**Portable welding cobot on a magnetic base**

**Who needs it**
- Shipyards and offshore fabricators with many short seams in cramped steelwork. Welders kneel for hours there, and rail tractors cannot turn into corners.
- Yards order one unit at a time, each for its own power source and torch habits. We build about 50 a year.

**What it must do**
- Weld a 200 mm straight seam along the deck in one set-up, with the torch angle free.
- Reach at least 400 mm from its first axis to the wrist.
- Carry 3 kg at the tool face besides the torch.
- Bring the wire tip back within ±0.5 mm, also after the torch has been off.
- Weld at up to 300 A.

**Carrying and standing**
- 25 kg at most without cabinet, feeder and hose. Base and torch come off by hand, without tools.
- Feet within a 400 mm circle, on level steel decks that are not quite flat.
- Grip at least three times the worst pull, and keep it without power. One person sets and frees the base.

**Safety and surroundings**
- The arm holds its load if power fails.
- A hand-held stop ends motion and arc within 1 s.
- Grinding dust, spatter, damp: IP54.

**Must fit**
- Tools: ISO 9409-1-50-4-M6.
- Our existing stands: four M6 on a 110 mm circle.
- Cabinet: 48 V DC, 300 W on a fast move, size 6B rectangular connector.
- Torch hose: 26 mm, M14 × 1 union. Contact tips: M6, 1.2 mm wire.

**Cost**
- Parts and labour under €15,000 a unit, tooling included.

**Making**
- We have lathes, mills, a welding bay and an assembly bench. Suppliers nearby mould, forge, extrude, cast, print, coat, cut and fold sheet, and fill circuit boards.

## Design

**What pulls on the deck, and what pulls on the shoulder**

Two loads rule this machine: the arm's moment on its feet, and its own weight on the shoulder joint, J2.

A carriage on a rail would be lighter, but it cannot turn the torch into a corner. I choose a six-axis arm. J2 to J3 is 243.55 mm and J3 to J4 is 213.2 mm, so the wrist reaches 457 mm.

With the arm stretched level, and 3 kg at the flange besides the torch, I estimate 44.8 N m at J2, 22.6 at J3 and 8.1 at J4. One joint size for all six would be cheapest. But motor, gear and output bearing weigh about 765 g in the large size and 239 g in the small. Three large wrist joints would add 1.6 kg at J4 and beyond, or 1.6 × 9.81 × 0.457 = 7 N m at J2. That makes 52 N m, more than the large joint is rated for. So I use three sizes with one layout: large for J1 and J2, medium for J3, small for the wrist.

Rated torque is motor torque × 100 × 0.75 efficiency. The large 200 W motor at 3,000 rpm gives 47.7 N m, the medium 26.3 and the small 10.1. The controller allows peaks of 56, 28 and 12 N m, but only 40 on J1, which lifts nothing. The gears bear 49, 39 and 11 N m on average, so the motor is the limit everywhere. J2 keeps only 6% in hand.

**Gripping a deck, and letting go of it**

Electromagnets let go when power fails. Plain permanent magnets, at an estimated 1,400 N each, could not be lifted off by hand. I take switchable ones: two neodymium discs, magnetised across their diameter, one above the other in a mild-steel block. Half a turn of the upper disc sends the field into the deck or closes it inside the block. The handle turns only when pushed down 3 mm, so a knock cannot free it.

Three feet stand firmly on an uneven deck; four would rock. The magnets stand 142 mm from J1. The line through two of them is 213 mm from the third. The motors' worst pull comes when J2 stops an upright arm with its peak 56 N m. I estimate that the moving mass acts about 0.45 m out, so it also pushes sideways at J2, 336 mm over the deck, with 56 / 0.45 = 124 N. In all that is 56 + 124 × 0.336 = 98 N m, and the third magnet must hold 98 / 0.213 = 460 N. Using the whole 400 mm circle would move the magnets to about 175 mm and bring this down to some 370 N, but the frame would be longer and heavier to carry. If J2's brake pin drops at speed, it stops the arm with 85 N m, and the pull is 460 × 85 / 56 = 700 N.

The frame is 4 mm 5052 sheet, with three flanges bent down and an ear bent from each end of them. Milling it from a block would turn most of the block into chips, against the cost aim.

**Taking it apart without tools**

Bolted flanges need a key on deck, so base and torch each get a hand coupling. A lever pushes a hardened cross bolt through socket and spigot. Ramps on the bolt lift the spigot against disc springs, which clamp the faces with 2,600 N at the base and 800 N at the tool and take up wear. The base joint then opens only at about 2,600 × 0.075 = 195 N m.

Two index pins place the halves, one in a round hole and one in a slot, each with 0.02 mm of play. On the tool they stand 49.8 mm apart and the wire tip is 65 mm off J6's axis, so recoupling moves it by about 0.04 mm.

An aluminium drum joins the base coupling to the foot's 110 mm circle and takes the 6B connector.

**Inside a joint**

A planetary gear with 3 arc minutes of play would let the wrist move 0.4 mm at 457 mm. That uses up most of the tolerance, so I buy strain wave gears. One crossed-roller bearing carries each output; two spaced ball bearings would lengthen the joint. Encoders on motor and output both report to the drive board.

The output flange enters a sleeve on the neighbouring link. On the large joints eight radial M3 screws hold it, each seeing 56 / 0.0415 / 8 = 169 N from torque. A stretched rubber band covers them and closes the seam.

The brake is a sprung pin that drops between the teeth of a star wheel. The wheel is clamped on the motor shaft by a spring, so it slips if the pin ever drops at speed. In J2 it slips at 250 N × 0.15 × (10.6 + 12.0 mm) × 100 = 85 N m at the output, well above the peak. With that spring J1 could push a magnet sideways with 85 / 0.142 / 3 + 189 / 3 = 263 N, almost all that friction on the deck gives. So J1's spring has three turns instead of six, and slips at 111 N × 0.15 × 22.6 mm × 100 = 38 N m.

**Wires inside, welding hose outside**

Loose wiring would catch on steelwork. Power, data and the brakes' hold line pass through hollow shafts lined with PTFE, from board to board. The wires twist in J1 to J5. J6 turns endlessly, so it gets a slip ring. The hold line is a separate 48 V rail, so the stop can brake with the motors first, then drop the pins, then cut everything. A loop through the torch stops current, wire and gas at once.

The 26 mm hose is too thick for the hollow shafts and hangs outside. A phenolic laminate body keeps the torch's live core off the clamp. Current runs through a copper tube of 50 mm², 6 A/mm² at 300 A. PTFE, laminate and alumina keep it off sheath and nozzle.

**Making fifty a year**

The six joint housings need four patterns and the elbow a fifth. At 50 to 100 castings a year from each, dies would not pay within the cost aim, so they are sand cast in A356, each round one core, then milled. Caps are printed in PA12 for the same reason. Most other joint parts are round and turned: 7075 for output flanges, 6061 for rings and carriers, steel for shafts and hubs. In the ring that holds the output bearing, the seats of bearing and gear are bored in one chucking, so they run true to each other. Motors, gears, bearings, shaft seals, sensor and connectors are bought.

**Putting it together**

Each joint is built alone. Stator, motor shaft and carrier go in from the rear; the gear is built on the bench and slides in from the front; the board comes last. Then the arm grows from the foot up, the wires threaded at each seam and the white data cable first. Caps close it once the wires are tied down beside their plugs. For service, three screws free a cap and lay the drive board open. The torch cover unscrews to reach the hose union.

**Check against the brief**

- Mass, 25 kg: about 21.7 kg by estimate, without stronger magnets; to be weighed.
- Apart without tools: met, by two levers that open with an estimated 17 and 8 N at their tabs.
- Feet within 400 mm: met, 336 mm over the ears.
- Reach, 400 mm: met, 457 mm.
- Seam, 200 mm: the joint angles give 240 mm with the torch at 10°; to be tested with the hose on. Other torch angles aren't shown yet and have to be worked out.
- 3 kg besides the torch: not shown, since J2's 6% rest on an estimate. Arm, torch and hose must be weighed and the sum redone; above 47.7 N m the arm must get lighter. Then to be tested, J2 first.
- Wire tip ±0.5 mm: to be tested. The tool coupling takes about 0.04 mm.
- 300 A: heating to be tested.
- Grip, three times: upward 1,400 / 460 = 3.0 on thick, clean plate, with nothing to spare; to be tested. Missed if a pin drops at speed: 1,400 / 700 = 2.0. Sideways missed: if J1 stopped a stretched arm with 56 N m, as J2 may, a magnet would have to hold up to 56 / 0.142 / 3 + 124 / 3 = 173 N, and friction at 0.2 gives 280 N, only 1.6 times that. J1 lifts nothing, so its motor and brake stop it more gently, with 40 N m at most: 40 / 0.142 / 3 + 89 / 3 = 124 N. But 280 / 124 = 2.3 is still too little. Paint, rust and thin plate weaken the grip further, as does an uneven deck, since the soles cannot tilt. So each magnet must hold 3 × 700 = 2,100 N on painted, uneven plate, which costs weight and stiffer handles. Sideways that would give 0.2 × 2,100 = 420 N, 3.4 times the 124 N. The 700 N rest on a guessed friction of 0.15 in J2's brake, so its slip torque must be measured before the magnets are sized, and J1's with it. The 0.2 is a guess too, to be tested on damp paint.
- Grip without power: met by the permanent discs. Setting by one person: to be tested, since I have not worked out the force that turns the handles against the magnets.
- Holding on power failure: met as long as the brakes' friction seats stay dry: at the guessed 0.15, J2 to J4 slip at 85, 42 and 15 N m, nearly twice their loads. But a joint can sink by up to 0.6° before a tooth meets the pin, just under 5 mm at the wrist for J2. Before each start the motors prove that the brakes of J2 to J6 hold rated torque.
- Stop within 1 s: I estimate 0.4 s of braking in most poses, and up to 0.4 × 56 / 40 = 0.56 s for J1 with its 40 N m. When a stretched arm swings down it takes longer, since its weight leaves J2 only 56 − 44.8 = 11 N m to slow it: up to 0.4 × 56 / 11 = 2 s. J3 is left with 28 − 22.6 = 5.4 N m and J4 with 12 − 8.1 = 3.9 N m, which is also too little. So the controller caps all three at a third of full speed on the way down. J2 then stops in 2 / 3 = 0.7 s, J3 in 0.4 × 28 / 5.4 / 3 = 0.7 s and J4 in 0.4 × 12 / 3.9 / 3 = 0.4 s, if the 0.4 s hold for them too; to be tested, also with all three moving at once. The stop opens the weld loop at once; how soon the source then ends the arc has to be measured.
- IP54: to be tested. The turning seams are the doubtful places. Spatter is a separate test: if it burns the wrist's rubber bands or PA12 caps, they need a shield, which the model lacks.
- 48 V: met; motors, brakes and sensor run on it. 300 W on a fast move: to be measured. All drives at rated load, J1 at its 40 N m, with the force sensor and tool socket, would take 17.6 A, or 845 W, so the controller slows any move that would pass 300 W.
- Tool face (four M6 on 50 mm, 31.5 mm recess), stands (four M6 on 110 mm), connector (6B), hose (26 mm, M14 × 1) and tips (M6, 1.2 mm): met.
- €15,000: not costed. Castings from simple patterns, printed caps, the folded frame and shared joint sizes serve it.

Two more weak spots stay open. The coupling bolts work easily only while greased, so a greasing interval must be found by trial. And with no hard stops, the joint limits depend on the encoders, so a board stops the arm when its two disagree; a risk assessment must show that this is enough, or J1 to J5 need stops.

**The base can still break loose**

The model below still has the 1,400 N magnets. Its release waits until J2's slip torque is measured and stronger magnets are worked out from it: discs, blocks, frame, weight and the force at the handles. It also waits until the controller's limits and checks are tested.

design.py (build123d, millimetres) builds the pieces and their assembly, and ends with product, the parts list, where each made piece names the folder of its shop programs. Its other words: bodies: what moves as one, the first standing still; joins: how the copies of a body hold; joints: a tree, each at 0 in the pose drawn; stops: copies that meet at the end of a range; loops: pins that close a linkage; couples: gears, screws, belts and cables; springs: their two ends; cables: drawn only; order: each copy with the way it comes from, and how far; show: about six seconds of the product at work; stands: false if it is held, hung or bolted down; mounted: what a wall, door or bench holds; beside: lies by the product; yearly: how many are made in a year; spec: the ratings, loads, sizes and flows of such a product; drives: what moves each axis; tools: tool points with their payload. Part 1 of 5:

FILE: design.py
"""Portable welding cobot: a six-axis arm on a hand coupling and three switchable magnets, carrying a MIG torch."""

import math
from dataclasses import dataclass, replace
from functools import cache

from build123d import *


# ---- Axes
SHOULDER_HEIGHT = 151.85  # foot face to J2
UPPER_ARM = 243.55  # J2 to J3
FOREARM = 213.2  # J3 to J4
WRIST_SIDE = 131.05  # J1 to J5, sideways
WRIST_STEP = 85.35  # J4 to J6
WRIST_OUT = 92.1  # J5 to the flange face
UPPER_SIDE, FOREARM_SIDE = 120, 27  # the tubes' places beside J1
POSE = {"base": 0, "shoulder": -162, "elbow": 115, "wrist 1": -55, "wrist 2": -90}  # from the stretched arm
JOINT_LIMIT, ELBOW_LIMIT = 360, 160  # the elbow's drive allows 360 too, but beyond 160 the forearm meets the upper arm
GEAR_RATIO, GEAR_EFFICIENCY = 100, 0.75

# ---- Fits and threads
SLIP = 0.04  # off the shaft, for pilots, bonded seats and slides
PILOT = 0.01  # off the shaft, for the seats that centre a gear's parts
BOND = 0.02  # off the shaft, under a wave generator or an output code ring
EASY = 0.15  # off the clamp ring, which centres only a lip seal
TIGHT = 0.01  # on the shaft, under bearings
PRESS = 0.02  # a dowel reamer is so much under its pin
INDEX_PLAY, SLOT_PLAY = 0.02, 0.5  # a locating pin's hole is so much over it; the pin that only clocks has a slot, with so much room toward each end
LEAD = 0.5  # lead-in chamfer
EDGE = 0.3  # broken edge
PITCH = {2: 0.4, 2.5: 0.45, 3: 0.5, 4: 0.7, 5: 0.8, 6: 1, 8: 1.25}
CLEAR = {2: 2.4, 2.5: 2.9, 3: 3.4, 4: 4.5, 5: 5.5, 6: 6.6, 8: 9}
HEAD = {2: 3.8, 2.5: 4.5, 3: 5.5, 4: 7, 5: 8.5, 6: 10, 8: 13}  # ISO 4762
KEY = {2: 1.5, 2.5: 2, 3: 2.5, 4: 3, 5: 4, 6: 5, 8: 6}
FLAT_HEAD = 2.24  # ISO 10642, times the thread
DRILL_POINT = 0.3  # height of a 118 degree point, times the drill

# ---- Joint modules: z runs from the housing's output end to the cap, and the branch points along x
SEAM_GAP = 1  # between a housing and the sleeve that turns against it; the band takes up what the slide ring leaves
SLEEVE_WALL, BAND_THICK, SLIDE_THICK = 2.5, 1, 0.5
BAND_GRIP, BAND_PRESS = 0.3, 0.2  # a band is stretched over its sleeve and presses on the slide ring, and is drawn so far into them
BAND_OUT = SEAM_GAP - SLIDE_THICK + BAND_PRESS
SEAM_KEY, KEY_OUT = (3, 6), 2  # a dowel stands so far out of each spigot, and clocks it in the sleeve's slot
FRONT_BAND = 6  # a housing is machined outside too, so far as its wall is thin
SCREW_SINK = 0.2  # seam screws lie this far under the sleeve's face
CAP_LAP, CAP_WALL, CAP_BEAD, CAP_PLAY = 1.9, 1.8, 2.2, 0.25
CAP_ROWS = [(0, 0.3), (0.3, 0.6), (0.58, 1.2), (0.8, 2.3), (0.94, 4.5), (1, 8.5)]  # share of the dome's height, and the housing's radius less its own
CAP_SCREWS = (50, 180, 310)
CAP_SEAL = (4.8, 0.5)  # the washer under each of them
GASKET_THICK, GASKET_GAP = 3, 2.1  # closed-cell foam, squeezed by 30%
CARRIER_SCREWS = (28, 135, 225, 332)
BOARD_SCREWS = (30, 150, 270)
BRAKE_ANGLE, BRAKE_LEAD_ANGLE, MOTOR_LEAD_ANGLE, HEAD_ANGLE = 95, 122, 230, 320
POST_SCREW, POST_FLATS, POST_STUD = 2.5, 5, 4.5
BOARD_POST, CAP_POST, CAP_SEAT, BOARD_THICK = 12, 14, 3, 1.6
SPACER_LENGTH, STAR_THICK, STAR_TEETH, STAR_TOOTH = 3, 1.5, 6, 4
BRAKE_GAP, BRAKE_WAVES, NEST_GAP = 2, 3, 0.01  # the brake's wave spring works at 1200 MPa at most; 0.3 of error in the stack changes its force by a fifth at most
END_TURNS, END_TURN_ROOM, STACK_LEDGE = 3, 1, 1  # a stator's windings stand so far out of its iron, with air all round; the iron stops on a ledge
WAVE_GAP, SPRING_BITE = 0.5, 0.2  # the bearings' wave washer; it and the brake's spring are drawn so far into what they press on
CARRIER_LIP, RACE_PILOT, HUB_PIN, HUB_DOWEL, HUB_DOWEL_OUT = 1, 2, 3, 8, 2.5
RACE_GAP = 0.3  # stays open between flange and hub, so that the screws close on the inner race at any width, and between clamp ring and housing
RACE_NIP = 0.15  # the outer race stands so far out of the bearing ring; the clamp ring springs over it, and its screws seat it on that ring
INNER_SEAL, INNER_SEAL_Z = 3, 2  # its width, which is also how much wider its seat in the motor shaft is than the output shaft, and its height over the carrier
SOLENOID, SOLENOID_EARS, BRAKE_STROKE = (10.5, 10, 7), (2, 7.5), 3
CODE_THICK, CODE_LIP, CODE_HUB, MOTOR_CODE_Z, OUTPUT_CODE_Z, HEAD_GAP = 1.5, 0.5, 2.5, 7, 9, 0.4  # over the carrier
BUS_SOCKET, MOTOR_SOCKET, BRAKE_SOCKET = (8, 11, 4.6), (6, 9, 4.6), (5, 5, 4.6)
WIRE_D, WIRE_PITCH, WIRE_BEND, WIRE_WAY = 2.1, 2.2, 6.5, 12
PHASE_D, PHASE_PITCH, PHASE_BEND, COIL_D, COIL_BEND = 1.4, 1.6, 4.5, 1, 3.5  # the leads of motor and brake
WIRE_BUSH = (1.6, 1.5)  # its collar: over the bore, and thickness
BUS_Z, BUNDLE = 3.1, (0.6, 1.1, 1.3)  # the bus wires over a board; in a shaft or a branch they lie in a triangle: the outer two back and apart, the middle one ahead
TIE, TIE_HEAD, TIE_TONGUE, TIE_GRIP = (1.8, 0.9), (3.2, 1.4), (2.6, 1), 0.1  # a tie's strap and head, the socket's tongue under it, and its bite on the wires
LINER_WALL, LINER_GRIP = 0.5, 0.2  # the soft tube is so much larger than the shaft's bore
BOARD_HOLE, BOARD_BUSH = 9, (10.4, 0.6, 0.8)  # the bush's collar, how far it stands over the board, and its barb under it
LEAD_WINDOW = (12, 6)  # the motor's plug passes it
SLIP_RING = (15, 5, 8)  # outside, height, reach of its rotor


@dataclass(frozen=True, eq=False)
class Module:
    """One size of joint. Everything from the roller bearing on is inside"""

    name: str
    d: float  # housing
    height: float  # output end to the branch's axis
    branch: float  # joint axis to the branch's mouth
    sleeve: float  # length of a seam's sleeve and band
    blend: float
    rim: tuple  # the cap's lower edge: height over the branch's axis, slope
    crown: tuple  # the cap's top, likewise
    bead: float  # height of the cap's rim bead
    seam_screw: tuple  # thread, length, count
    roller: tuple  # crossed-roller bearing: bore, outside, width
    seal: tuple  # lip seal: shaft, outside, width
    front_d: float  # bore for the clamp ring
    ring_d: float  # bore round the bearing ring
    ring_screw: tuple  # thread, length, count, circle
    gear: tuple  # size, outside of the circular spline, its width
    gear_pilot: tuple  # of the circular spline: diameter, length
    gear_screw: tuple
    cup: tuple  # flexspline: outside, length, boss, thickness of the boss
    cup_screw: tuple
    cup_pins: tuple  # coiled spring pins: count, length
    tube: tuple  # output shaft: outside, bore
    wall: float  # between gear and motor
    bearing: tuple  # motor bearings: number, bore, outside, width
    stator: tuple  # outside, bore, length
    deck: float  # the carrier's seat
    recess_d: float  # bore round the carrier
    carrier_screw: tuple  # thread, length
    post_r: tuple  # radii of the cap's posts and of the board's
    motor: tuple  # watts, rpm
    peak: float  # the controller's limit at the joint, N m
    amps: float  # what its bridge then takes from the 48 V rail
    brake_spring: tuple  # width and thickness of its strip, nested turns, free height, newtons as fitted
    grams: dict

    rated = property(lambda m: round(m.motor[0] / (m.motor[1] * math.pi / 30) * GEAR_RATIO * GEAR_EFFICIENCY, 1))  # the gears bear 49, 39 and 11 N m on average
    r = property(lambda m: m.d / 2)
    sleeve_d = property(lambda m: m.d - 2 * BAND_THICK)
    spigot_d = property(lambda m: m.sleeve_d - 2 * SLEEVE_WALL)
    key_depth = property(lambda m: m.sleeve / 2 + SEAM_KEY[0] / 2 + 0.5)
    z_flange = property(lambda m: -SEAM_GAP - m.sleeve)
    z_race = property(lambda m: m.seal[2] + 0.5)
    z_race_end = property(lambda m: m.z_race + m.roller[2])
    z_hub = property(lambda m: m.z_race + RACE_PILOT + RACE_GAP)
    z_cup = property(lambda m: m.z_race_end + (2.5 if m.d > 80 else 2))
    z_nut = property(lambda m: m.z_cup + m.cup[3] + m.cup_screw[0] + 1)
    z_pins = property(lambda m: m.z_nut - m.cup_pins[1])
    z_heads = property(lambda m: m.z_nut - 0.2 - m.cup_screw[1])
    z_gear = property(lambda m: m.z_cup + m.cup[1])
    z_spline = property(lambda m: m.z_gear - m.gear[2])
    z_floor = property(lambda m: m.z_gear + m.gear_screw[0] + 0.3)  # over the circular spline's screws
    z_stator = property(lambda m: m.z_gear + m.wall)
    z_stack = property(lambda m: m.z_stator + END_TURNS)
    z_well = property(lambda m: m.z_stator - END_TURN_ROOM)
    well_d = property(lambda m: m.stator[0] - 2 * STACK_LEDGE)
    z_rotor = property(lambda m: m.z_stack + 0.5)
    rotor_length = property(lambda m: m.stator[2] - 2 * END_TURNS - 1)
    z_rear = property(lambda m: m.z_rotor + m.rotor_length + SPACER_LENGTH)
    z_rear_end = property(lambda m: m.z_rear + m.bearing[3])
    z_top = property(lambda m: m.z_rear_end + WAVE_GAP + CARRIER_LIP)
    z_star = property(lambda m: m.z_rear_end + SPACER_LENGTH)
    z_clip = property(lambda m: m.z_star + STAR_THICK + BRAKE_GAP)
    z_board = property(lambda m: m.z_top + BOARD_POST)
    z_wire = property(lambda m: m.z_board + BOARD_THICK + BUS_SOCKET[2] / 2)
    z_bus = property(lambda m: m.z_board + BOARD_THICK + BUS_Z)
    liner = property(lambda m: (m.tube[1] + LINER_GRIP, m.tube[1] + LINER_GRIP - 2 * LINER_WALL, m.z_hub + 0.5, m.z_board - BOARD_BUSH[2] - 0.5))  # outside, bore, ends
    z_rim = property(lambda m: m.height + m.rim[0] + CAP_LAP)
    shaft_d = property(lambda m: m.bearing[1])
    boss_d = property(lambda m: m.bearing[2] + 6)
    collar_d = property(lambda m: m.shaft_d + 2.5)
    clip = property(lambda m: {15: (14.3, 1), 17: (16.2, 1), 20: (19, 1.2)}[m.shaft_d])  # circlip DIN 471: groove, thickness
    star_r = property(lambda m: m.shaft_d / 2 + 7.5)
    solenoid_r = property(lambda m: m.star_r + 1)
    lane = property(lambda m: m.stator[0] / 2 + 5)  # where the wires rise from the branch
    lead_r = property(lambda m: m.stator[0] / 2 - 3.5)
    riser_r = property(lambda m: m.lead_r + 7)  # where the leads of motor and brake pass the board
    board_d = property(lambda m: m.recess_d - 3)


LARGE = Module("Large", d=90, height=60, branch=UPPER_SIDE - 60 - SEAM_GAP, sleeve=9, blend=4.5, rim=(28.5, 24), crown=(53.5, 6), bead=7, seam_screw=(3, 8, 8),
               roller=(45, 70, 10), seal=(50, 62, 5), front_d=86, ring_d=84, ring_screw=(3, 20, 12, 78), gear=(20, 70, 7.5), gear_pilot=(54, 3), gear_screw=(3, 14, 12, 62),
               cup=(52, 29, 32, 3), cup_screw=(4, 30, 8, 25), cup_pins=(4, 14), tube=(13, 10.5), wall=9.5, bearing=(6804, 20, 32, 7), stator=(69, 42, 22),
               deck=69, recess_d=84, carrier_screw=(3, 25), post_r=(38, 30), motor=(200, 3000), peak=56, amps=5.6, brake_spring=(3.5, 0.25, 6, 3.8, 250),
               grams=dict(stator=245, rotor=85, spline=115, cup=50, wave=100, inner=62, outer=108, seal=9, spring=3.1))
MEDIUM = Module("Medium", d=75, height=49, branch=54, sleeve=7, blend=5, rim=(28, 20), crown=(51, 6), bead=6, seam_screw=(2.5, 6, 6),
                roller=(30, 55, 10), seal=(37, 47, 4), front_d=72, ring_d=70, ring_screw=(2.5, 20, 12, 65), gear=(17, 60, 6.5), gear_pilot=(48, 2.5), gear_screw=(3, 12, 12, 54),
                cup=(44, 26.5, 27, 3), cup_screw=(4, 25, 6, 20), cup_pins=(3, 14), tube=(11, 8.5), wall=8, bearing=(6803, 17, 26, 5), stator=(54, 33, 17),
                deck=63, recess_d=70, carrier_screw=(2.5, 16), post_r=(31, 24), motor=(110, 3000), peak=28, amps=2.8, brake_spring=(3, 0.2, 6, 3.5, 145),
                grams=dict(stator=115, rotor=35, spline=65, cup=30, wave=55, inner=40, outer=80, seal=5, spring=1.8))
SMALL = Module("Small", d=63, height=43, branch=WRIST_STEP - 43 - SEAM_GAP, sleeve=7, blend=2.7, rim=(29, 15), crown=(48, 5), bead=5.5, seam_screw=(2.5, 6, 6),
               roller=(25, 41, 8), seal=(30, 37, 4), front_d=60, ring_d=58.5, ring_screw=(2.5, 16, 6, 54), gear=(14, 50, 6), gear_pilot=(38, 2), gear_screw=(3, 12, 6, 44),
               cup=(36, 23.5, 23, 2.5), cup_screw=(3, 25, 6, 17), cup_pins=(3, 12), tube=(9, 7), wall=7, bearing=(6802, 15, 24, 5), stator=(43, 27, 17),
               deck=58, recess_d=58, carrier_screw=(2.5, 16), post_r=(25, 19.5), motor=(85, 6000), peak=12, amps=2.4, brake_spring=(2.4, 0.15, 5, 3.5, 60),
               grams=dict(stator=75, rotor=24, spline=42, cup=18, wave=30, inner=17, outer=33, seal=3, spring=0.8))
LONG = replace(SMALL, branch=WRIST_SIDE - FOREARM_SIDE - SMALL.height - SEAM_GAP)  # wrist 2 reaches further
GENTLE = replace(LARGE, peak=40, amps=3.9, brake_spring=(3.5, 0.25, 3, 3.6, 111))  # J1 lifts nothing; its motor and brake stop it gently, to spare the magnets

# ---- Links
FOOT_D, FOOT_RIM, FOOT_CONE, FOOT_BORE = 128, 20, 75, 76
FOOT_HEIGHT = SHOULDER_HEIGHT - LARGE.height - SEAM_GAP
FOOT_CIRCLE, FOOT_SCREW, FOOT_SINK, FOOT_DOWEL = 110, 6, 6, 5
FOOT_NOTCH_R, FOOT_NOTCH_ANGLE = 10.5, 132
GROMMET_D, GROMMET_Z, LEAD_D = 14, 10, 10
FOOT_DOWEL_DEPTH, GROMMET_SEAT, GROMMET_GRIP, LEAD_WAY = 6, 12.5, 1, 10.2
LEAD_CLAMP, LEAD_CLAMP_R, LEAD_CLAMP_TOP, LEAD_SQUEEZE = (8, 27, 6), 43, 9.5, 1.2  # a saddle on the lead's jacket
LEAD_CLAMP_SCREW = (3, 12, 9.5)  # thread, length, place beside the lead
UPPER_TUBE_D, FOREARM_TUBE_D = 66, 54
TUBE_WALL = 3
UPPER_TUBE = UPPER_ARM - LARGE.branch - MEDIUM.branch
ELBOW_IN, ELBOW_OUT = UPPER_SIDE - FOREARM_SIDE - MEDIUM.height - SEAM_GAP, 48  # from the corner to its mouths
ELBOW_WALL = 6
FOREARM_TUBE = FOREARM - ELBOW_OUT - SMALL.branch
FLANGE_CIRCLE, FLANGE_SCREW, FLANGE_RECESS, FLANGE_PIN = 50, 6, 31.5, 6  # ISO 9409-1-50-4-M6
FLANGE_DEPTH = 6.2  # of recess and pin hole, for which ISO 9409-1 asks 6 at least
FLANGE_THICK, FLANGE_GAP = 10, 0.5
TOOL_BORE, FLANGE_SEAL = 56, (56.4, 61)  # a foam ring shuts the gap; it is too soft to take load from the sensor
TOOL_LENGTH = WRIST_OUT - SMALL.height - SEAM_GAP  # sleeve's mouth to the flange face
SENSOR_D, SENSOR_THICK, SENSOR_CIRCLES, TOOL_WEB = 44, 10, (34, 22), 3
SENSOR_PILOT, SENSOR_PIN, SENSOR_PLUG = (30, 1), (3, 6), (8, 11, 3)
SENSOR_SINK = 4  # the heads of the flange's screws lie level with the recess's floor
TOOL_SOCKET_Z, TOOL_SOCKET_ANGLE = -17, 25

# ---- Base
BASE_TURN = -1
MAGNET_R, MAGNET_ANGLES = 142, (180, 300, 60)
POLE = (42, 64, 43)
POLE_SCREWS, POLE_SIDE_HOLES, POLE_GROOVE = (16, 10), (26, 17), (15, 1)
POLE_RELIEF = (38, 32, 4.2)  # it narrows the poles until their flux is dense
POLE_BORE, POLE_FLOOR, DISC_HEIGHT, SHIM_THICK = 38, 3, 18, 0.5
FORK_R, FORK_D, FORK_THICK, SWITCH_TURN = 13, 33, 3, 180
STOP_PIN, DRIVE_PIN, DISC_PIN = (4, 16), (3, 10), (3, 6)  # unlike pins, so that neither disc goes in with its poles reversed
PUSH, LATCH, TRACK = 3, 2.5, 3  # the handle turns only when it is pushed down: the stop pin's way, its depth in a pocket, and the depth of its track
LATCH_SPRING = dict(wire=0.8, outer=5, active_coils=13, free_length=21, fitted_length=17)  # 15 N, and 26 N when pushed
PRINT_PLAY, STEM_CORD = 0.6, 2.5
MAGNET_CAP, MAGNET_CAP_SCREWS, MAGNET_PLATE = (41, 55, 14), (12, 20), (33, 48, 0.5)
STEM_D, HANDLE_D, HANDLE_LENGTH, HANDLE_OFF, HANDLE_Z = 8, 16, 42, 4, 77.5
HANDLE_PIN = 3
FRAME_THICK, FRAME_BEND, FRAME_TOP, FRAME_FOOT = 4, 5, 54, 1.5
FRAME_SIDE, FRAME_FOLD = 86, 72  # centre to a flange's outer face; half the length of its fold
EAR_ANGLE, EAR_TOP, EAR_END, EAR_CORNER = 30, 42, 164, 5
ARCH_TOP, ARCH_HALF, ARCH_CORNER = 25, (63, 50), 8


@dataclass(frozen=True)
class Coupling:
    """A hand coupling: a spigot in a socket, locked by a cross bolt that a lever pushes home. z = 0 is where the halves meet.
    The bolt's ramps lift the spigot off its seat against disc springs, whose force then clamps the two faces together."""

    name: str
    d: float
    plate: float  # the spigot plate's thickness
    height: float  # the socket half's
    spigot: tuple  # outside, bore, height
    seat: tuple  # depth of the spigot's seat in its plate, and the top of its floor
    draw: tuple  # how far the bolt lifts the spigot, and the length of its ramps
    springs: tuple  # outside, bore, thickness, the stack's free and locked height, newtons when locked
    draw_screw: tuple  # it sets the springs' height
    spigot_pin: tuple  # diameter, length, radius; it keeps the spigot's slots in line with the bolt
    pilot: tuple  # on top of the socket
    circle: float  # of the screws
    screws: tuple  # the spigot's thread, the socket's thread, depth of its counterbores
    index_pin: tuple  # diameter, length, how far it enters the socket
    bolt: tuple  # diameter, height, how far its end stands out
    end_flat: float  # depth of the flat round the bolt's end
    pivot: tuple  # the lever's place, and its pin
    crank: tuple  # radius and pin
    lever: float  # height
    tab: float  # from the catch to the lever's tip, which stands off the socket for a finger
    fork: tuple  # web, ear, screw, the screw's length

    r = property(lambda c: c.d / 2)
    z_springs = property(lambda c: c.seat[1] + c.springs[4])
    web_x = property(lambda c: 1.5 - c.r)
    flat_x = property(lambda c: c.web_x + c.fork[0])
    fork_x = property(lambda c: c.pivot[0] - c.pivot[2] - 1.5)
    ear_z = property(lambda c: c.lever / 2 + 0.2 + c.fork[1] / 2)
    stroke = property(lambda c: polar(c.crank[0], CRANK_SHUT)[0] - polar(c.crank[0], CRANK_SHUT + LEVER_SWING)[0])
    crank_at = property(lambda c: tuple(at + out for at, out in zip(c.pivot, polar(c.crank[0], -CRANK_SHUT))))


# The bolts' lands are hardened and ground, and run in MoS2 paste on hard-anodised bores and lips; their waists hold the paste. At a friction of 0.1 the base's bolt drags 570 N.
# The shut crank stands near its dead centre: the base's lever opens with 17 N at its tab or 39 N at its knob, and closes over the ramps with 55 N; the tool's opens with 8 N at its tab.
LEVER_THICK, TAB_THICK, CATCH_SEAT = 5, 3, 4
LEVER_SWING, CRANK_SHUT, BOLT_HARDNESS = 90, 30, 52  # the shut crank is so far from its dead centre; HRC
INDEX_ANGLES, SPIGOT_PLAY = (90, 260), 0.1  # two pins place the halves, in one way only; the spigot floats
WAIST_ROOM = 0.6  # between the open bolt's shoulders and the spigot
CRANK_GROOVE, CRANK_PLAY = 0.32, 0.15  # its depth, times the bolt
CATCH_ANGLE, CATCH_THREAD, CATCH_PIN, CATCH_HOLE, CATCH_DEPTH, CATCH_KNOB = 302, 6, 3, 3.4, 2.5, 12
BASE_COUPLING = Coupling("Base", d=160, plate=18, height=50, spigot=(80, 60, 40), seat=(6, 1), draw=(0.3, 4), springs=(23, 8.2, 0.9, 6.8, 5.85, 2600),
                         draw_screw=(8, 25), spigot_pin=(4, 12, 20), pilot=(96, 2), circle=125, screws=(8, 8, 22), index_pin=(8, 30, 8),
                         bolt=(16, 24, 1), end_flat=3.5, pivot=(-93, 11.5, 6), crank=(10, 5), lever=16, tab=24, fork=(3.5, 11, 4, 30))
TOOL_COUPLING = Coupling("Tool", d=63, plate=10, height=28, spigot=(36, 26, 23), seat=(3.5, 0.5), draw=(0.2, 2.2), springs=(12, 4.2, 0.5, 3.7, 3.2, 800),
                         draw_screw=(4, 12), spigot_pin=(3, 8, 9.5), pilot=(FLANGE_RECESS, 3), circle=FLANGE_CIRCLE, screws=(5, FLANGE_SCREW, 7), index_pin=(4, 20, 6),
                         bolt=(10, 14, 1), end_flat=0, pivot=(-38.5, 6.8, 3), crank=(5.5, 2.5), lever=10, tab=12, fork=(2, 6.5, 2.5, 16))
DRUM_HEIGHT, DRUM_CHAMFER = 62, 14
DRUM_ROOF = 7
DRUM_LEFT, DRUM_FRONT, DRUM_LEDGE = -58, -65, 27
BLOCK_WIDTH, SUPPLY_Z, SUPPLY_WAY = 110, 30, 20
BLOCK_SCREWS, BLOCK_RING, BLOCK_GROOVE = (46, 8), (24, 2), (2.7, 1.5)  # the screws lie beside the connector's flange; an O-ring seals the block on the drum
BULKHEAD_GASKET = (1, 0.8)  # the connector's own gasket, free and squeezed
BULKHEAD_WINDOW, BULKHEAD_ROOM = (52, 35, 3), 16  # panel cut-out of a size 6B housing, and its depth in the block for the insert's back and its cores
HOOD, BULKHEAD, BULKHEAD_SCREWS = (78, 60, 43), (24, 80, 45), (35, 16)  # size 6B rectangular connector
M23_Z, M23_OUT, M23_SCREWS, M23_WAY = 43, 17, (10.5, 12.7), 16
PENDANT, PENDANT_AT, PENDANT_TURN = (330, 80, 66), (-290, 138), 132
PENDANT_EYE, PENDANT_RECESS, PENDANT_HOLES, PENDANT_BUTTON, PENDANT_BOOT = (-4.5, 46), (32, 26, 3), (26, 16), 75, (130, 40)

# ---- Torch: z = 0 is the middle of its clamp
BRACKET_PLATE, BRACKET_THICK, BRACKET_ROOT = 12, 20, (-7, 25)
BRACKET_SCREWS, BRACKET_ROWS, BRACKET_PINS, BRACKET_PIN = (2, 17), (-5.5, 5.5), (-3, 21.5), (3, 8)
BRACKET_PIVOT, BRACKET_BOSS, PIVOT_SCREW = (52, -63), 13, 8
BRACKET_WINDOWS = [[(3, -9), (26, -9), (30, -32), (26, -38)], [(32, -20), (46, -36), (39, -50), (31, -41)]]
TORCH_OUT, TORCH_LEAN = 69, 12  # pivot to the torch's axis; the torch against J6
CLAMP_D, CLAMP_HEIGHT, CLAMP_GAP, CLAMP_SCREWS, CLAMP_SEAT, CLAMP_NECK, CLAMP_LUG = 62, 26, 0.8, 26, 8, 28, 14
TORCH_SEAT, TORCH_D, TORCH_COLLAR, TORCH_BELLY, TORCH_TOP = 44, 68, 32, 51, (49, 91)
COLLAR_PANEL, COLLAR_PANEL_ANGLE = (12, 11, 1.2), 315
TORCH_THREAD, TORCH_NOSE, TORCH_END, COVER_ROOM, CORE_D, GAS_WAY = (42, 1.5), -30, 44, 30, 18, 6
CORE_FLATS, CORE_STUB, FITTING = (15, 46, 53), (14, 1, 55, 64), (19, 70, 20, 100)  # the hose's union: the nut's flats and top, the crimp's diameter and top
NUT_D, NUT_TOP, NUT_STEP, NUT_END, NUT_FLUTES, NUT_FLUTE_CIRCLE = 50, -14, -36, -54, 16, 52.5
NECK_SOCKET, NECK_D = (26, -70, -78), 18
NECK_FLANGE, LIVE_FLANGE, NECK_BUSH, NECK_SPIGOT, NECK_BOSS = (30, -33, -42), 25, (-37, -39, -52), 14, (13, -46)
CONDUCTOR, CONDUCTOR_PITCH, CONDUCTOR_THREAD, SHEATH, SHEATH_BORE, LINER_D = (10, -36, -210), 1, 14, (-66, -176), 16, 4
CONDUCTOR_NOSE, DIFFUSER_FLATS, TIP_FLATS = (8.6, 3.5), (11, 6.5), (7, 7)  # the plain end that the diffuser seats on; spanner flats and their lengths
NECK_SPRING = (13.8, 2, 0.45, 3, 3, 5.3, 110)  # bore, strip, waves, turns, free height, newtons; 0.25 of the conductor's growth takes a fifth of them
HOLDER_D, HOLDER_TOP, NOZZLE_D, NOZZLE_TOP, NOZZLE_TAPER, NOZZLE_END, WIRE_TIP = 24.5, -167, 24, -191, -227, (19, -251), -260
NOZZLE_GROOVES = (-214, -224)
NOZZLE_THREAD, INSULATOR, INSULATING_RING = (20, 1, -201), (21, -182), (18, 2, 16, 5)  # the ring's flange and its thickness, its sleeve and its length
DIFFUSER, DIFFUSER_FLANGE, GAS_HOLE, GAS_HOLE_Z, TIP_THREAD = (13, -198, -222), (16, -206), 3, -213.5, 6
GUARD_SEAT, GUARD_WIRE, GUARD_BEND, GUARD_ANGLE, GUARD_TURNS = (42, 112), 3, 125, 50, (6, 10)
HOSE_D, BOOT_D, SIDE_PLUG_Z, SIDE_THREAD, TORCH_LEAD_D = 26, 34, 48, (6, 6), 3.5


# ---- Features that many pieces share
def polar(radius, angle):
    return radius * math.cos(math.radians(angle)), radius * math.sin(math.radians(angle))


def section(*corners):
    """Half section of a round piece, from its corners (diameter, z). A third number chamfers that corner, or rounds it if negative."""
    with BuildSketch(Plane.XZ) as half:
        Polygon(*[(d / 2, z) for d, z, *_ in corners], align=None)
        for d, z, size in (corner for corner in corners if len(corner) == 3):
            vertex = half.vertices().sort_by_distance((d / 2, z, 0))[0]
            if size > 0:
                chamfer(vertex, size)
            else:
                fillet(vertex, -size)
    return half.sketch


def ring(bore, outside, z0, z1, *edge):
    """Half section of a plain ring, with its edges broken if a size is given."""
    return section((bore, z0, *edge), (outside, z0, *edge), (outside, z1, *edge), (bore, z1, *edge))


@cache
def cutter(*steps, point=False):
    """A hole down from z = 0, through its steps (diameter, depth)."""
    last, bottom = steps[-1]
    lead = [(steps[0][0], 0.5)] if steps[0][1] > 0 else []
    with BuildPart() as hole:
        revolve(section((0, 0.5), *lead, *[(d, -depth) for d, depth in steps], (0, -bottom - point * DRILL_POINT * last)), Axis.Z)
    return hole.part


def drilled(d, depth):
    return cutter((d, depth), point=True)


def reamed(d, depth):
    """A blind seat for a pin, with the drill's run-on under it."""
    core = round(d - 0.2, 1)
    return cutter((d, depth + 0.5), (core, depth + 0.5), (core, depth + 1.5), point=True)


def pin_hole(d, depth, lead=LEAD):
    """The round seat of a locating pin, with its lead-in."""
    core = round(d - 0.2, 1)
    return cutter((d + 2 * lead + 1, -0.5), (d, lead), (d, depth + 0.5), (core, depth + 0.5), (core, depth + 1.5), point=True)


def slot_outline(d):
    with BuildSketch() as outline:
        RectangleRounded(d + 2 * SLOT_PLAY, d, 0.45 * d)
    return outline.sketch


@cache
def pin_slot(d, depth, lead=LEAD):
    """The seat of a pin that only clocks: a slot along x, which takes up errors of pitch and growth with heat."""
    with BuildPart() as slot:
        extrude(slot_outline(d), -depth - 0.5)
        with BuildSketch():
            offset(slot_outline(d), lead)
        extrude(amount=-lead, taper=45)
    return slot.part


def facing(first, second):
    """The second of two pins' places, turned so that its x lies on the line between them."""
    return Plane(second.position, x_dir=second.position - first.position, z_dir=Plane(second).z_dir).location


def pin_seats(first, second, d, depth, lead=LEAD):
    """Two pins place a piece: one in a round hole, one in a slot that points at it."""
    return [first * pin_hole(d, depth, lead), facing(first, second) * pin_slot(d, depth, lead)]


def tapped(thread, grip):
    """A blind thread for a screw that enters by grip; tap and drill each run on by 1.6 pitches."""
    pitch = PITCH[thread]
    depth = grip + 1.6 * pitch
    return cutter((thread, depth), (thread - pitch, depth), (thread - pitch, depth + 1.6 * pitch), point=True)


def counterbored(thread, seat, depth):
    bore = HEAD[thread] + (0.3 if thread < 3 else 0.5)
    return cutter((bore, seat), (CLEAR[thread], seat), (CLEAR[thread], depth))


def countersunk(thread, depth):
    mouth = FLAT_HEAD * thread + 2 * SCREW_SINK
    return cutter((mouth + 1, -0.5), (CLEAR[thread], (mouth - CLEAR[thread]) / 2), (CLEAR[thread], depth))


def circle_of(count, diameter, z=0, down=False, start=None):
    """Places on a bolt circle, none of them on the x axis unless start says so; down turns them over."""
    first = 180 / count if start is None else start
    return [Rot(0, 0, first + k * 360 / count) * Pos(diameter / 2, 0, z) * Rot(180 * down, 0, 0) for k in range(count)]


def at_angles(angles, radius, z):
    return [Rot(0, 0, angle) * Pos(radius, 0, z) for angle in angles]


def radial(angle, radius, z):
    return Rot(0, 0, angle) * Pos(radius, 0, z) * Rot(0, 90, 0)


def corners_of(x, y):
    return [Pos(i * x, j * y) for i in (-1, 1) for j in (-1, 1)]


def mouth(x, z):
    """The frame of a sleeve that opens along x."""
    return Plane((x, 0, z), x_dir=(0, 0, 1), z_dir=(1, 0, 0)).location


def seam_places(m, frame, diameter):
    """The radial screws of a seam. frame lies in the sleeve's mouth, and its z points out of it."""
    count = m.seam_screw[2]
    return [frame * radial((k + 0.5) * 360 / count, diameter / 2, -m.sleeve / 2) for k in range(count)]


def key_place(m, frame):
    return frame * radial(0, m.spigot_d / 2, -m.sleeve / 2)


@cache
def key_slot_outline(m):
    with BuildSketch() as outline, Locations((m.spigot_d / 2 + SLEEVE_WALL / 2, 0)):
        Rectangle(SLEEVE_WALL + 6, SEAM_KEY[0] + SLIP)
    return outline.sketch


@cache
def key_slot(m):
    with BuildPart() as slot:
        extrude(key_slot_outline(m), -m.key_depth)
    return slot.part


def sleeve_holes(m, frame):
    return [frame * key_slot(m), *[place * countersunk(m.seam_screw[0], SLEEVE_WALL + 0.4) for place in seam_places(m, frame, m.sleeve_d)]]


def sleeve_section(m):
    """A seam's sleeve, from its mouth at z = 0 back to the shoulder that the spigot stops on."""
    return section((m.spigot_d, -m.sleeve), (m.sleeve_d, -m.sleeve), (m.sleeve_d, 0), (m.spigot_d, 0, LEAD))


def slanted(z, slope):
    """A plane through the axis at z that rises toward the branch."""
    return Plane(Pos(0, 0, z) * Rot(0, -slope, 0))


def slanted_circle(radius, z, slope):
    """Where an upright cylinder meets a slanted plane."""
    with BuildSketch(slanted(z, slope)) as outline:
        Ellipse(radius / math.cos(math.radians(slope)), radius)
    return outline.sketch


UP = (Align.CENTER, Align.CENTER, Align.MIN)
DOWN = (Align.CENTER, Align.CENTER, Align.MAX)


# ---- Joint modules, each piece in the module's frame
@cache
def housing_skin(m, back=0, length=0):
    """Barrel and branch with the blend between them, from z = -back up past the rim; the branch ends at its sleeve, or at length."""
    with BuildPart() as skin:
        with Locations((0, 0, -back)):
            Cylinder(m.r, back + m.height + 2 * m.r, rotation=(0, 0, 180), align=UP)
        with BuildSketch(Plane.YZ), Locations((0, m.height)):
            Circle(m.r - 0.5)
        extrude(amount=length or m.branch - m.sleeve)
        fillet([edge for edge in skin.edges() if edge.geom_type not in (GeomType.LINE, GeomType.CIRCLE)], m.blend)
    return skin.part


@cache
def branch_pocket(m, length=0):
    """The cored room in the branch, and the way up from it to the board."""
    with BuildPart() as pocket:
        with BuildSketch(Plane.YZ.offset(0.6 * m.r)), Locations((0, m.height)):
            Circle(m.spigot_d / 2 - 3)
        extrude(amount=(length or m.branch) - 0.6 * m.r)
        split(bisect_by=Plane.XY.offset(m.z_cup + 12))
        Cylinder(m.recess_d / 2 - 0.5, 4 * m.d, rotation=(0, 0, 180), mode=Mode.SUBTRACT)
        fillet([edge for edge in pocket.edges() if edge.bounding_box().min.X < m.r], 2)
        with BuildSketch(Plane.YZ.offset(0.6 * m.r)):  # the window into the barrel, over the carrier's seat
            with Locations((0, m.height)):
                Circle(m.spigot_d / 2 - 3.5)
            split(bisect_by=Plane.XZ.offset(-m.deck - 4), keep=Keep.BOTTOM)
        extrude(amount=0.4 * m.r)
        with Locations((m.lane - 2, 0, m.height + 5)):
            Box(m.r - m.lane + 2, WIRE_WAY, m.deck - m.height, align=(Align.MIN, Align.CENTER, Align.MIN))
    return pocket.part


def housing_bore(m):
    """The barrel's steps from the output end to the rim, as (diameter, z)."""
    _, _, seat, width = m.bearing
    return [(m.front_d, 0, LEAD), (m.front_d, m.z_race + RACE_GAP), (m.ring_d, m.z_race + RACE_GAP), (m.ring_d, m.z_cup), (m.gear[1], m.z_cup, LEAD),
            (m.gear[1], m.z_floor), (m.boss_d, m.z_floor), (m.boss_d, m.z_gear + 1),
            (seat - 3, m.z_gear + 1), (seat - 3, m.z_stator - width), (seat, m.z_stator - width), (seat, m.z_well, EDGE),
            (m.well_d, m.z_well), (m.well_d, m.z_stack), (m.stator[0], m.z_stack), (m.stator[0], m.deck, LEAD), (m.recess_d, m.deck), (m.recess_d, m.height + 2 * m.r + 1)]


@cache
def make_housing(m):
    ring_thread, ring_length, ring_count, ring_circle = m.ring_screw
    top = m.height + 2 * m.r + 1
    with BuildPart() as sleeve:
        revolve(sleeve_section(m), Axis.Z)
    with BuildPart() as housing:
        add(housing_skin(m))
        add(branch_pocket(m), mode=Mode.SUBTRACT)
        revolve(section((0, -1), (m.d + 2, -1), (m.d + 2, 0), *housing_bore(m), (0, top)), Axis.Z, mode=Mode.SUBTRACT)
        split(bisect_by=slanted(m.z_rim, m.rim[1]), keep=Keep.BOTTOM)
        add(mouth(m.branch, m.height) * sleeve.part)
        add(sleeve_holes(m, mouth(m.branch, m.height)), mode=Mode.SUBTRACT)
        with Locations(*circle_of(ring_count, ring_circle, m.z_cup, down=True)):
            add(tapped(ring_thread, ring_length + ring_thread + 0.5 - m.z_cup), mode=Mode.SUBTRACT)
        with Locations(*at_angles(CARRIER_SCREWS, m.post_r[0], m.deck)):
            add(tapped(m.carrier_screw[0], m.carrier_screw[1] - m.z_top + m.deck), mode=Mode.SUBTRACT)
    return housing.part


@cache
def make_cap(m):
    z_edge, slope = m.height + m.rim[0], m.rim[1]
    z_crown, tilt = m.height + m.crown[0], m.crown[1]
    z_ledge = m.z_rim + GASKET_GAP / math.cos(math.radians(slope))
    z_post = m.z_top + CAP_POST

    def dome(z0, z1, inset):
        return [slanted_circle(m.r - inset - less, z0 + share * (z1 - z0), slope + share * (tilt - slope)) for share, less in CAP_ROWS]

    with BuildPart() as room:
        loft(dome(z_ledge - 0.5, z_crown - CAP_WALL, CAP_WALL + 0.2))
        with Locations(*at_angles(CAP_SCREWS, m.post_r[0] + 5, z_post)):
            Box(17, 7.4, m.d, align=UP, mode=Mode.SUBTRACT)
    with BuildPart() as cap:
        Cylinder(m.r + CAP_BEAD, 4 * m.d)
        split(bisect_by=slanted(z_edge, slope))
        split(bisect_by=slanted(z_edge + m.bead, slope), keep=Keep.BOTTOM)
        fillet(cap.edges().filter_by(GeomType.ELLIPSE), 1.4)
        loft(dome(z_edge + m.bead - 0.5, z_crown, 0))
        extrude(slanted_circle(m.r + CAP_PLAY, z_ledge, slope), m.bead, dir=(0, 0, -1), mode=Mode.SUBTRACT)
        add(room.part, mode=Mode.SUBTRACT)
        with Locations(*at_angles(CAP_SCREWS, m.post_r[0], z_post)):
            Cylinder(3.3, CAP_SEAT + 0.5, align=UP)
            Cylinder(3.1, CAP_POST, align=DOWN, mode=Mode.SUBTRACT)
        with Locations(*at_angles(CAP_SCREWS, m.post_r[0], z_post + CAP_SEAT + 20)):
            add(cutter((5.2, 20), (3, 20), (3, 21 + CAP_SEAT)), mode=Mode.SUBTRACT)
    return cap.part


@cache
def make_gasket(m):
    stretch = 1 / math.cos(math.radians(m.rim[1]))
    lean = GASKET_GAP * math.tan(math.radians(m.rim[1])) - CAP_PLAY  # so that it clears the cap's skirt on the slant
    with BuildPart() as gasket:
        with BuildSketch():
            Ellipse(m.r * stretch - lean, m.r)
            Ellipse(m.recess_d / 2 * stretch, m.recess_d / 2, mode=Mode.SUBTRACT)
        extrude(amount=GASKET_THICK)
    return gasket.part


@cache
def make_cap_seal():
    """It grips the screw's shank, and seals round it."""
    with BuildPart() as washer:
        revolve(ring(POST_SCREW, CAP_SEAL[0], 0, CAP_SEAL[1]), Axis.Z)
    return washer.part


@cache
def make_band(m):
    with BuildPart() as band:
        revolve(ring(m.sleeve_d - 2 * BAND_GRIP, m.d, -m.sleeve, BAND_OUT), Axis.Z)
    return band.part


@cache
def make_slide_ring(m):
    with BuildPart() as slide:
        revolve(ring(m.spigot_d + 0.3, m.d - 0.4, 0, SLIDE_THICK), Axis.Z)
    return slide.part


def cup_pins(m, z=0):
    """The spring pins between the cup's screws. They give to the errors of their holes, so that the output shaft's pilot alone centres hub and cup."""
    return circle_of(m.cup_pins[0], m.cup_screw[3], z, start=0)


def hub_dowel(m, z=0):
    """The one dowel that clocks the output flange, in the next gap between the screws."""
    return at_angles([360 / m.cup_screw[2]], m.cup_screw[3] / 2, z)[0]


@cache
def make_output_flange(m):
    """Its pilot centres it, and the retainer's dowel clocks it in a radial slot. The cup's screws clamp the inner race between the two, which holds twice the peak torque by friction."""
    thread, _, count, circle = m.cup_screw
    seam_thread, seam_length, _ = m.seam_screw
    well, spigot, seat, end = circle + HEAD[thread] + 1.5, m.spigot_d - SLIP, m.roller[0] - PILOT, m.z_race + RACE_PILOT
    with BuildPart() as flange:
        revolve(section((m.tube[0], m.z_heads, LEAD), (well, m.z_heads), (well, m.z_flange, EDGE), (spigot, m.z_flange, LEAD), (spigot, -0.2), (m.seal[0], -0.2),
                        (m.seal[0], m.z_race, LEAD), (seat, m.z_race), (seat, end, EDGE), (m.tube[0], end, LEAD)), Axis.Z)
        with Locations(*circle_of(count, circle)):
            Hole(CLEAR[thread] / 2)
        with Locations(hub_dowel(m, end)):
            add(pin_slot(HUB_PIN + INDEX_PLAY, HUB_DOWEL_OUT, EDGE), mode=Mode.SUBTRACT)
        with Locations(*seam_places(m, Pos(0, 0, -SEAM_GAP), spigot)):
            add(tapped(seam_thread, seam_length + SCREW_SINK - SLEEVE_WALL), mode=Mode.SUBTRACT)
        with Locations(key_place(m, Pos(0, 0, -SEAM_GAP))):
            add(reamed(SEAM_KEY[0] - PRESS, SEAM_KEY[1] - KEY_OUT), mode=Mode.SUBTRACT)
    return flange.part


@cache
def make_clamp_ring(m):
    thread, _, count, circle = m.ring_screw
    with BuildPart() as clamp:
        revolve(section((m.seal[1], EDGE, EDGE), (m.front_d - EASY, EDGE), (m.front_d - EASY, m.z_race, EDGE), (m.seal[1], m.z_race)), Axis.Z)
        with Locations(*circle_of(count, circle, down=True)):
            add(counterbored(thread, thread + 0.5, m.z_race + 1), mode=Mode.SUBTRACT)
    return clamp.part


@cache
def make_bearing_ring(m):
    """The gear's case: the seats of roller bearing and circular spline are bored in one chucking, so the two run true to each other."""
    thread, _, count, circle = m.ring_screw
    gear_thread, gear_length, gear_count, gear_circle = m.gear_screw
    front, outside, pilot, bore, z_relief = m.z_race + RACE_NIP, m.ring_d - 0.1, m.gear[1] - PILOT, m.gear_pilot[0], m.z_cup + 8
    shoulder = [(bore, m.z_cup), (m.seal[1], m.z_cup), (m.seal[1], m.z_race_end)] if m.seal[1] > bore else [(bore, m.z_race_end)]
    with BuildPart() as seat:
        revolve(section((m.roller[1], front, LEAD), (outside, front, EDGE), (outside, m.z_cup, EDGE), (pilot, m.z_cup), (pilot, z_relief), (pilot - 0.5, z_relief + 1), (pilot - 0.5, m.z_spline, EDGE),
                        (bore, m.z_spline, EDGE), *shoulder, (m.roller[1], m.z_race_end)), Axis.Z)
        with Locations(*circle_of(count, circle)):
            Hole(CLEAR[thread] / 2)
        with Locations(*circle_of(gear_count, gear_circle, m.z_spline)):
            add(tapped(gear_thread, gear_length - m.gear[2]), mode=Mode.SUBTRACT)
    return seat.part


@cache
def make_retainer(m):
    """The hub in the inner race. It centres output shaft and cup, and is pinned to both. The hollow pins end in blind holes, so that the cup keeps its grease."""
    thread, _, count, circle = m.cup_screw
    seat = m.roller[0] + TIGHT
    with BuildPart() as retainer:
        revolve(section((m.tube[0], m.z_hub, EDGE), (seat, m.z_hub, LEAD), (seat, m.z_race_end), (m.seal[0], m.z_race_end), (m.seal[0], m.z_cup, EDGE), (m.tube[0], m.z_cup, EDGE)), Axis.Z)
        with Locations(*circle_of(count, circle)):
            Hole(CLEAR[thread] / 2)
        with Locations(*cup_pins(m, m.z_cup)):
            add(drilled(HUB_PIN, m.z_cup - m.z_pins + 0.5), mode=Mode.SUBTRACT)
        with Locations(hub_dowel(m)):
            Hole((HUB_PIN - PRESS) / 2)
    return retainer.part


@cache
def make_output_shaft(m):
    """Its flange is the nut plate inside the cup; its tube holds the wires' liner and carries the output code ring."""
    thread, _, count, circle = m.cup_screw
    stub, outside, bore = m.tube[0] - PILOT, m.tube[0] - BOND, m.tube[1]
    front, face, end = m.z_hub + 0.5, m.z_cup + m.cup[3], m.z_top + OUTPUT_CODE_Z + CODE_THICK - CODE_LIP
    with BuildPart() as shaft:
        revolve(section((bore, front, EDGE), (stub, front, EDGE), (stub, face), (m.cup[2], face), (m.cup[2], m.z_nut, EDGE), (outside, m.z_nut),
                        (outside, end, EDGE), (bore, end, EDGE)), Axis.Z)
        with Locations(*circle_of(count, circle)):
            Hole(thread / 2)
        with Locations(*cup_pins(m)):
            Hole(HUB_PIN / 2)
    return shaft.part

@cache
def make_motor_shaft(m):
    bore, drive, journal, rotor = m.tube[0] + 1, m.shaft_d - 1 - BOND, m.shaft_d + TIGHT, m.shaft_d + 1 - SLIP
    step, end, z_seal, seal = m.z_rotor + m.rotor_length - 0.2, m.z_top + MOTOR_CODE_Z + CODE_THICK - CODE_LIP, m.z_top + INNER_SEAL_Z, m.tube[0] + INNER_SEAL
    groove, clip = m.clip
    with BuildPart() as shaft:
        revolve(section((bore, m.z_spline, EDGE), (drive, m.z_spline, EDGE), (drive, m.z_gear), (journal, m.z_gear, EDGE), (journal, m.z_stator), (m.collar_d, m.z_stator), (m.collar_d, m.z_rotor),
                        (rotor, m.z_rotor), (rotor, step, 0.2), (journal, step), (journal, m.z_rear_end - 0.6), (m.shaft_d - SLIP, m.z_rear_end - 0.1),
                        (m.shaft_d - SLIP, m.z_clip - 0.1), (groove, m.z_clip - 0.1), (groove, m.z_clip + clip), (m.shaft_d - SLIP, m.z_clip + clip),
                        (m.shaft_d - SLIP, end, 0.1), (seal, end, EDGE), (seal, z_seal), (bore, z_seal)), Axis.Z)
        with Locations(*circle_of(2, drive - 1.5, m.z_spline, start=0)):  # two flats drive the wave generator
            Box(3, m.shaft_d, m.gear[2], align=(Align.MIN, Align.CENTER, Align.MIN), mode=Mode.SUBTRACT)
    return shaft.part


@cache
def make_spacer(m):
    """One stands between rotor and rear bearing; the other is the star wheel's friction seat."""
    with BuildPart() as spacer:
        revolve(ring(m.shaft_d + SLIP, m.collar_d, 0, SPACER_LENGTH, 0.2), Axis.Z)
    return spacer.part


def solenoid_place(m):
    return Rot(0, 0, BRAKE_ANGLE) * Pos(m.solenoid_r, 0, m.z_top)


def solenoid_screws():
    return [Pos(SOLENOID_EARS[0], side * SOLENOID_EARS[1]) for side in (-1, 1)]


def lead_place(m, z):
    """Where the motor's leads pass the carrier; x points outward."""
    return at_angles([MOTOR_LEAD_ANGLE], m.lead_r, z)[0]


def lead_window(m):
    with BuildSketch() as window, Locations(lead_place(m, 0)):
        SlotOverall(*LEAD_WINDOW, rotation=90)
    return window.sketch


@cache
def make_carrier(m):
    _, _, seat, width = m.bearing
    outside, roof = m.recess_d - 2 * PILOT, m.z_top - width
    with BuildPart() as carrier:
        revolve(section((m.stator[0] + 1, m.deck, LEAD), (outside, m.deck, LEAD), (outside, m.z_top, EDGE), (seat - 3, m.z_top), (seat - 3, m.z_top - CARRIER_LIP), (seat, m.z_top - CARRIER_LIP),
                        (seat, roof, LEAD), (m.stator[0] + 1, roof)), Axis.Z)
        with BuildSketch(Plane.XY.offset(m.deck)), Locations((m.lane + 7, 0)):
            RectangleRounded(20, WIRE_WAY, 3.5)
        extrude(amount=m.z_top - m.deck, mode=Mode.SUBTRACT)
        with Locations(*at_angles(CARRIER_SCREWS, m.post_r[0], 0)):
            Hole(CLEAR[m.carrier_screw[0]] / 2)
        with Locations(*at_angles(CAP_SCREWS, m.post_r[0], m.z_top)):
            add(tapped(POST_SCREW, POST_STUD), mode=Mode.SUBTRACT)
        with Locations(*at_angles(BOARD_SCREWS, m.post_r[1], 0)):
            Hole(POST_SCREW / 2)
        with Locations(*[solenoid_place(m) * screw for screw in solenoid_screws()]):
            Hole(2 / 2)
        extrude(lead_window(m), m.z_top, mode=Mode.SUBTRACT)
    return carrier.part


@cache
def make_star_wheel(m):
    with BuildPart() as star:
        with BuildSketch() as outline:
            Circle(m.star_r - STAR_TOOTH)
            with PolarLocations(0, STAR_TEETH, 180 / STAR_TEETH):
                Rectangle(m.star_r - 0.1, 3, align=(Align.MIN, Align.CENTER))
            fillet(outline.vertices(), 0.8)
            Circle(m.shaft_d / 2 + 0.1, mode=Mode.SUBTRACT)
        extrude(amount=STAR_THICK)
    return star.part


@cache
def make_drive_board(m):
    with BuildPart() as board:
        with BuildSketch():
            Circle(m.board_d / 2)
            with Locations((m.lane + 6, 0)):
                RectangleRounded(20, WIRE_WAY - 2, 1.5, mode=Mode.SUBTRACT)
            with Locations(*at_angles(CAP_SCREWS, m.post_r[0] + 5, 0)):
                SlotOverall(17.4, 7.4, mode=Mode.SUBTRACT)
            for angle, width in ((MOTOR_LEAD_ANGLE, 3 * PHASE_PITCH + 1.2), (BRAKE_LEAD_ANGLE, 3.2)):  # open notches, so that the board lifts off its leads
                with Locations(*at_angles([angle], m.riser_r + 3.5, 0)):
                    RectangleRounded(10, width, 1.2, mode=Mode.SUBTRACT)
            Circle(BOARD_HOLE / 2, mode=Mode.SUBTRACT)
            with Locations(*at_angles(BOARD_SCREWS, m.post_r[1], 0)):
                Circle(2.7 / 2, mode=Mode.SUBTRACT)
        extrude(amount=BOARD_THICK)
    return board.part


def board_places(m):
    """Where sockets and read heads stand on the board. The heads hang under it; two that face each other read the output, so that its sway cancels."""
    under = Rot(180, 0, 0)
    return {"shaft": Pos(-WIRE_BEND - 1.5 - BUS_SOCKET[0] / 2, 0, BOARD_THICK),
            "branch": Pos(m.lane - WIRE_BEND - 1.5 - BUS_SOCKET[0] / 2, 0, BOARD_THICK),
            "motor": Rot(0, 0, MOTOR_LEAD_ANGLE) * Pos(m.riser_r - PHASE_BEND - MOTOR_SOCKET[0] / 2, 0, BOARD_THICK),
            "brake": Rot(0, 0, BRAKE_LEAD_ANGLE) * Pos(m.riser_r - COIL_BEND - BRAKE_SOCKET[0] / 2, 0, BOARD_THICK),
            "motor head": Rot(0, 0, HEAD_ANGLE) * Pos(m.shaft_d / 2 + 4, 0, 0) * under,
            "output head": Rot(0, 0, HEAD_ANGLE + 90) * Pos(m.tube[0] / 2 + 2.5, 0, 0) * under,
            "second head": Rot(0, 0, HEAD_ANGLE - 90) * Pos(m.tube[0] / 2 + 2.5, 0, 0) * under}


# ---- Bought parts of the joints
def race_parting(bore, outside):
    return round(bore + 0.32 * (outside - bore), 1)


def raceway(d, width):
    """Where the rolling elements enter the inner race, drawn as a plain vee"""
    return [(d, width / 2 - 0.7), (d - 1.4, width / 2), (d, width / 2 + 0.7)]


@cache
def make_inner_race(bore, outside, width):
    parting = race_parting(bore, outside)
    with BuildPart() as race:
        revolve(section((bore, 0, EDGE), (parting, 0), *raceway(parting, width), (parting, width), (bore, width, EDGE)), Axis.Z)
    return race.part


@cache
def make_outer_race(bore, outside, width):
    inside, shield = race_parting(bore, outside) + 0.1, outside - 0.32 * (outside - bore)
    with BuildPart() as race:
        revolve(section((inside, EDGE), (shield, EDGE), (shield, 0), (outside, 0, EDGE), (outside, width, EDGE), (shield, width), (shield, width - EDGE), (inside, width - EDGE),
                        *raceway(inside, width)[::-1]), Axis.Z)
    return race.part


@cache
def make_rotor(m):
    with BuildPart() as rotor:
        revolve(ring(m.shaft_d + 1, m.stator[1] - 1, 0, m.rotor_length, 0.2), Axis.Z)
    return rotor.part


def wave_turn(bore, width, thick, height, waves):
    """One turn of a wave spring, with a trough on the x axis."""
    steps = 6
    with BuildPart() as flank:
        for k in range(steps + 1):
            with BuildSketch(Plane.XZ.rotated((0, 0, 180 / waves * k / steps))), Locations((bore / 2, (height - thick) * math.sin(math.pi / 2 * k / steps) ** 2)):
                Rectangle(width, thick, align=Align.MIN)
        loft(ruled=True)
    with BuildPart() as turn, PolarLocations(0, waves):
        add([flank.part, flank.part.mirror(Plane.XZ)])
    return turn.part


@cache
def make_brake_spring(m):
    """Between circlip and star wheel, which it presses onto its seat. Its nested turns are drawn as rings that join at one trough"""
    width, strip, turns, *_ = m.brake_spring
    bore, pitch = m.shaft_d + 0.4, strip + NEST_GAP
    turn = wave_turn(bore, width, strip, BRAKE_GAP + SPRING_BITE - (turns - 1) * pitch, BRAKE_WAVES)
    with BuildPart() as spring:
        with Locations(*[(0, 0, k * pitch) for k in range(turns)]):
            add(turn)
        with Locations((bore / 2 + width / 2, 0, strip / 2)):
            Box(width / 2, strip, (turns - 1) * pitch, align=(Align.CENTER, Align.CENTER, Align.MIN))
    return spring.part


@cache
def make_wave_washer(m):
    """It preloads both motor bearings through the rear one's outer ring. Its waves are drawn flat"""
    with BuildPart() as washer:
        revolve(ring(m.bearing[2] - 4.5, m.bearing[2] - 0.3, 0, WAVE_GAP + SPRING_BITE), Axis.Z)
    return washer.part


@cache
def make_motor_code_ring(m):
    """Its lip stops on the shaft's end."""
    seat, outside, bore = m.shaft_d, m.shaft_d + 11, m.tube[0] + INNER_SEAL + 1
    with BuildPart() as code:
        revolve(section((seat, -CODE_LIP, 0.2), (m.collar_d, -CODE_LIP), (m.collar_d, 0), (outside, 0, 0.2), (outside, CODE_THICK, 0.2), (bore, CODE_THICK, 0.2),
                        (bore, CODE_THICK - CODE_LIP), (seat, CODE_THICK - CODE_LIP)), Axis.Z)
    return code.part


@cache
def make_output_code_ring(m):
    """Its lip stops on the tube's end."""
    (seat, bore), hub = m.tube, m.tube[0] + INNER_SEAL - 0.8
    with BuildPart() as code:
        revolve(section((seat, -CODE_HUB, 0.2), (hub, -CODE_HUB), (hub, 0), (seat + 8, 0, 0.2), (seat + 8, CODE_THICK, 0.2), (bore + 0.2, CODE_THICK, 0.2),
                        (bore + 0.2, CODE_THICK - CODE_LIP), (seat, CODE_THICK - CODE_LIP)), Axis.Z)
    return code.part


@cache
def make_inner_seal(m):
    """It turns with the motor shaft, and keeps the gear's grease from brake and code rings."""
    shaft, outside = m.tube[0] - 0.2, m.tube[0] + INNER_SEAL + 0.1  # lip and case are drawn into their seats
    with BuildPart() as seal:
        revolve(section((shaft, 0.4), (shaft + 0.9, 0.4), (shaft + 1.8, 2), (outside - 1.1, 0), (outside, 0, 0.2), (outside, INNER_SEAL), (shaft + 0.9, INNER_SEAL), (shaft, 0.9)), Axis.Z)
    return seal.part


@cache
def make_lip_seal(m):
    shaft, outside, width = m.seal[0], m.seal[1] + 0.2, m.seal[2]  # its rubber case is oversize
    with BuildPart() as seal:
        revolve(section((shaft + 1, 0), (outside, 0), (outside, width - 0.2, EDGE), (outside - 2, width - 0.2), (outside - 2, 1), (shaft + 2.5, 1), (shaft + 2.5, 3), (shaft, 3), (shaft, 2)), Axis.Z)
    return seal.part


@cache
def make_stator(m):
    """Only its iron touches the housing."""
    outside, bore, length = m.stator[0] - SLIP, m.stator[1], m.stator[2]
    turns, low, high = m.well_d - 2 * END_TURN_ROOM, END_TURNS, length - END_TURNS
    with BuildPart() as stator:
        revolve(section((bore + 1.5, 0), (turns, 0, LEAD), (turns, low), (outside, low), (outside, high), (turns, high), (turns, length, LEAD),
                        (bore + 1.5, length), (bore + 1.5, high), (bore, high), (bore, low), (bore + 1.5, low)), Axis.Z)
    return stator.part


@cache
def make_circular_spline(m):
    thread, _, count, circle = m.gear_screw
    bore, outside, pilot, nose = m.cup[0] + 0.8, m.gear[1] - SLIP, m.gear_pilot[0] - PILOT, m.z_spline - m.gear_pilot[1]
    with BuildPart() as spline:
        revolve(section((bore, nose), (pilot, nose, 0.2), (pilot, m.z_spline), (outside, m.z_spline, EDGE), (outside, m.z_gear, EDGE), (bore, m.z_gear, EDGE)), Axis.Z)
        with Locations(*circle_of(count, circle)):
            Hole(CLEAR[thread] / 2)
    return spline.part


@cache
def make_flexspline(m):
    thread, _, count, circle = m.cup_screw
    d, _, boss, thick = m.cup
    with BuildPart() as cup:
        revolve(section((m.tube[0], m.z_cup), (boss, m.z_cup), (boss, m.z_cup + 0.8), (d, m.z_cup + 0.8, -1), (d, m.z_spline), (d + 0.6, m.z_spline), (d + 0.6, m.z_gear), (d - 1, m.z_gear),
                        (d - 1, m.z_cup + 1.3, -0.5), (boss, m.z_cup + 1.3), (boss, m.z_cup + thick), (m.tube[0], m.z_cup + thick)), Axis.Z)
        with Locations(*circle_of(count, circle)):
            Hole(CLEAR[thread] / 2)
        with Locations(*cup_pins(m)):
            Hole(HUB_PIN / 2)
    return cup.part


@cache
def make_wave_generator(m):
    with BuildPart() as wave:
        revolve(section((0, m.z_spline), (m.cup[0] - 1.2, m.z_spline, EDGE), (m.cup[0] - 1.2, m.z_gear, EDGE), (0, m.z_gear)), Axis.Z)
        with BuildSketch(Plane.XY.offset(m.z_gear)):
            Circle((m.shaft_d - 1) / 2)
            Rectangle(m.shaft_d - 2.5, m.shaft_d, mode=Mode.INTERSECT)
        extrude(amount=-m.gear[2], mode=Mode.SUBTRACT)
    return wave.part


@cache
def make_circlip(m):
    groove, thick = m.clip
    with BuildPart() as clip:
        with BuildSketch():
            Circle(groove / 2 + 2.6)
            Circle(groove / 2, mode=Mode.SUBTRACT)
            Rectangle(groove, 2, align=(Align.MIN, Align.CENTER), mode=Mode.SUBTRACT)
        extrude(amount=thick)
    return clip.part


BRAKE_PIN_Z = SPACER_LENGTH - WAVE_GAP - CARRIER_LIP + STAR_THICK / 2
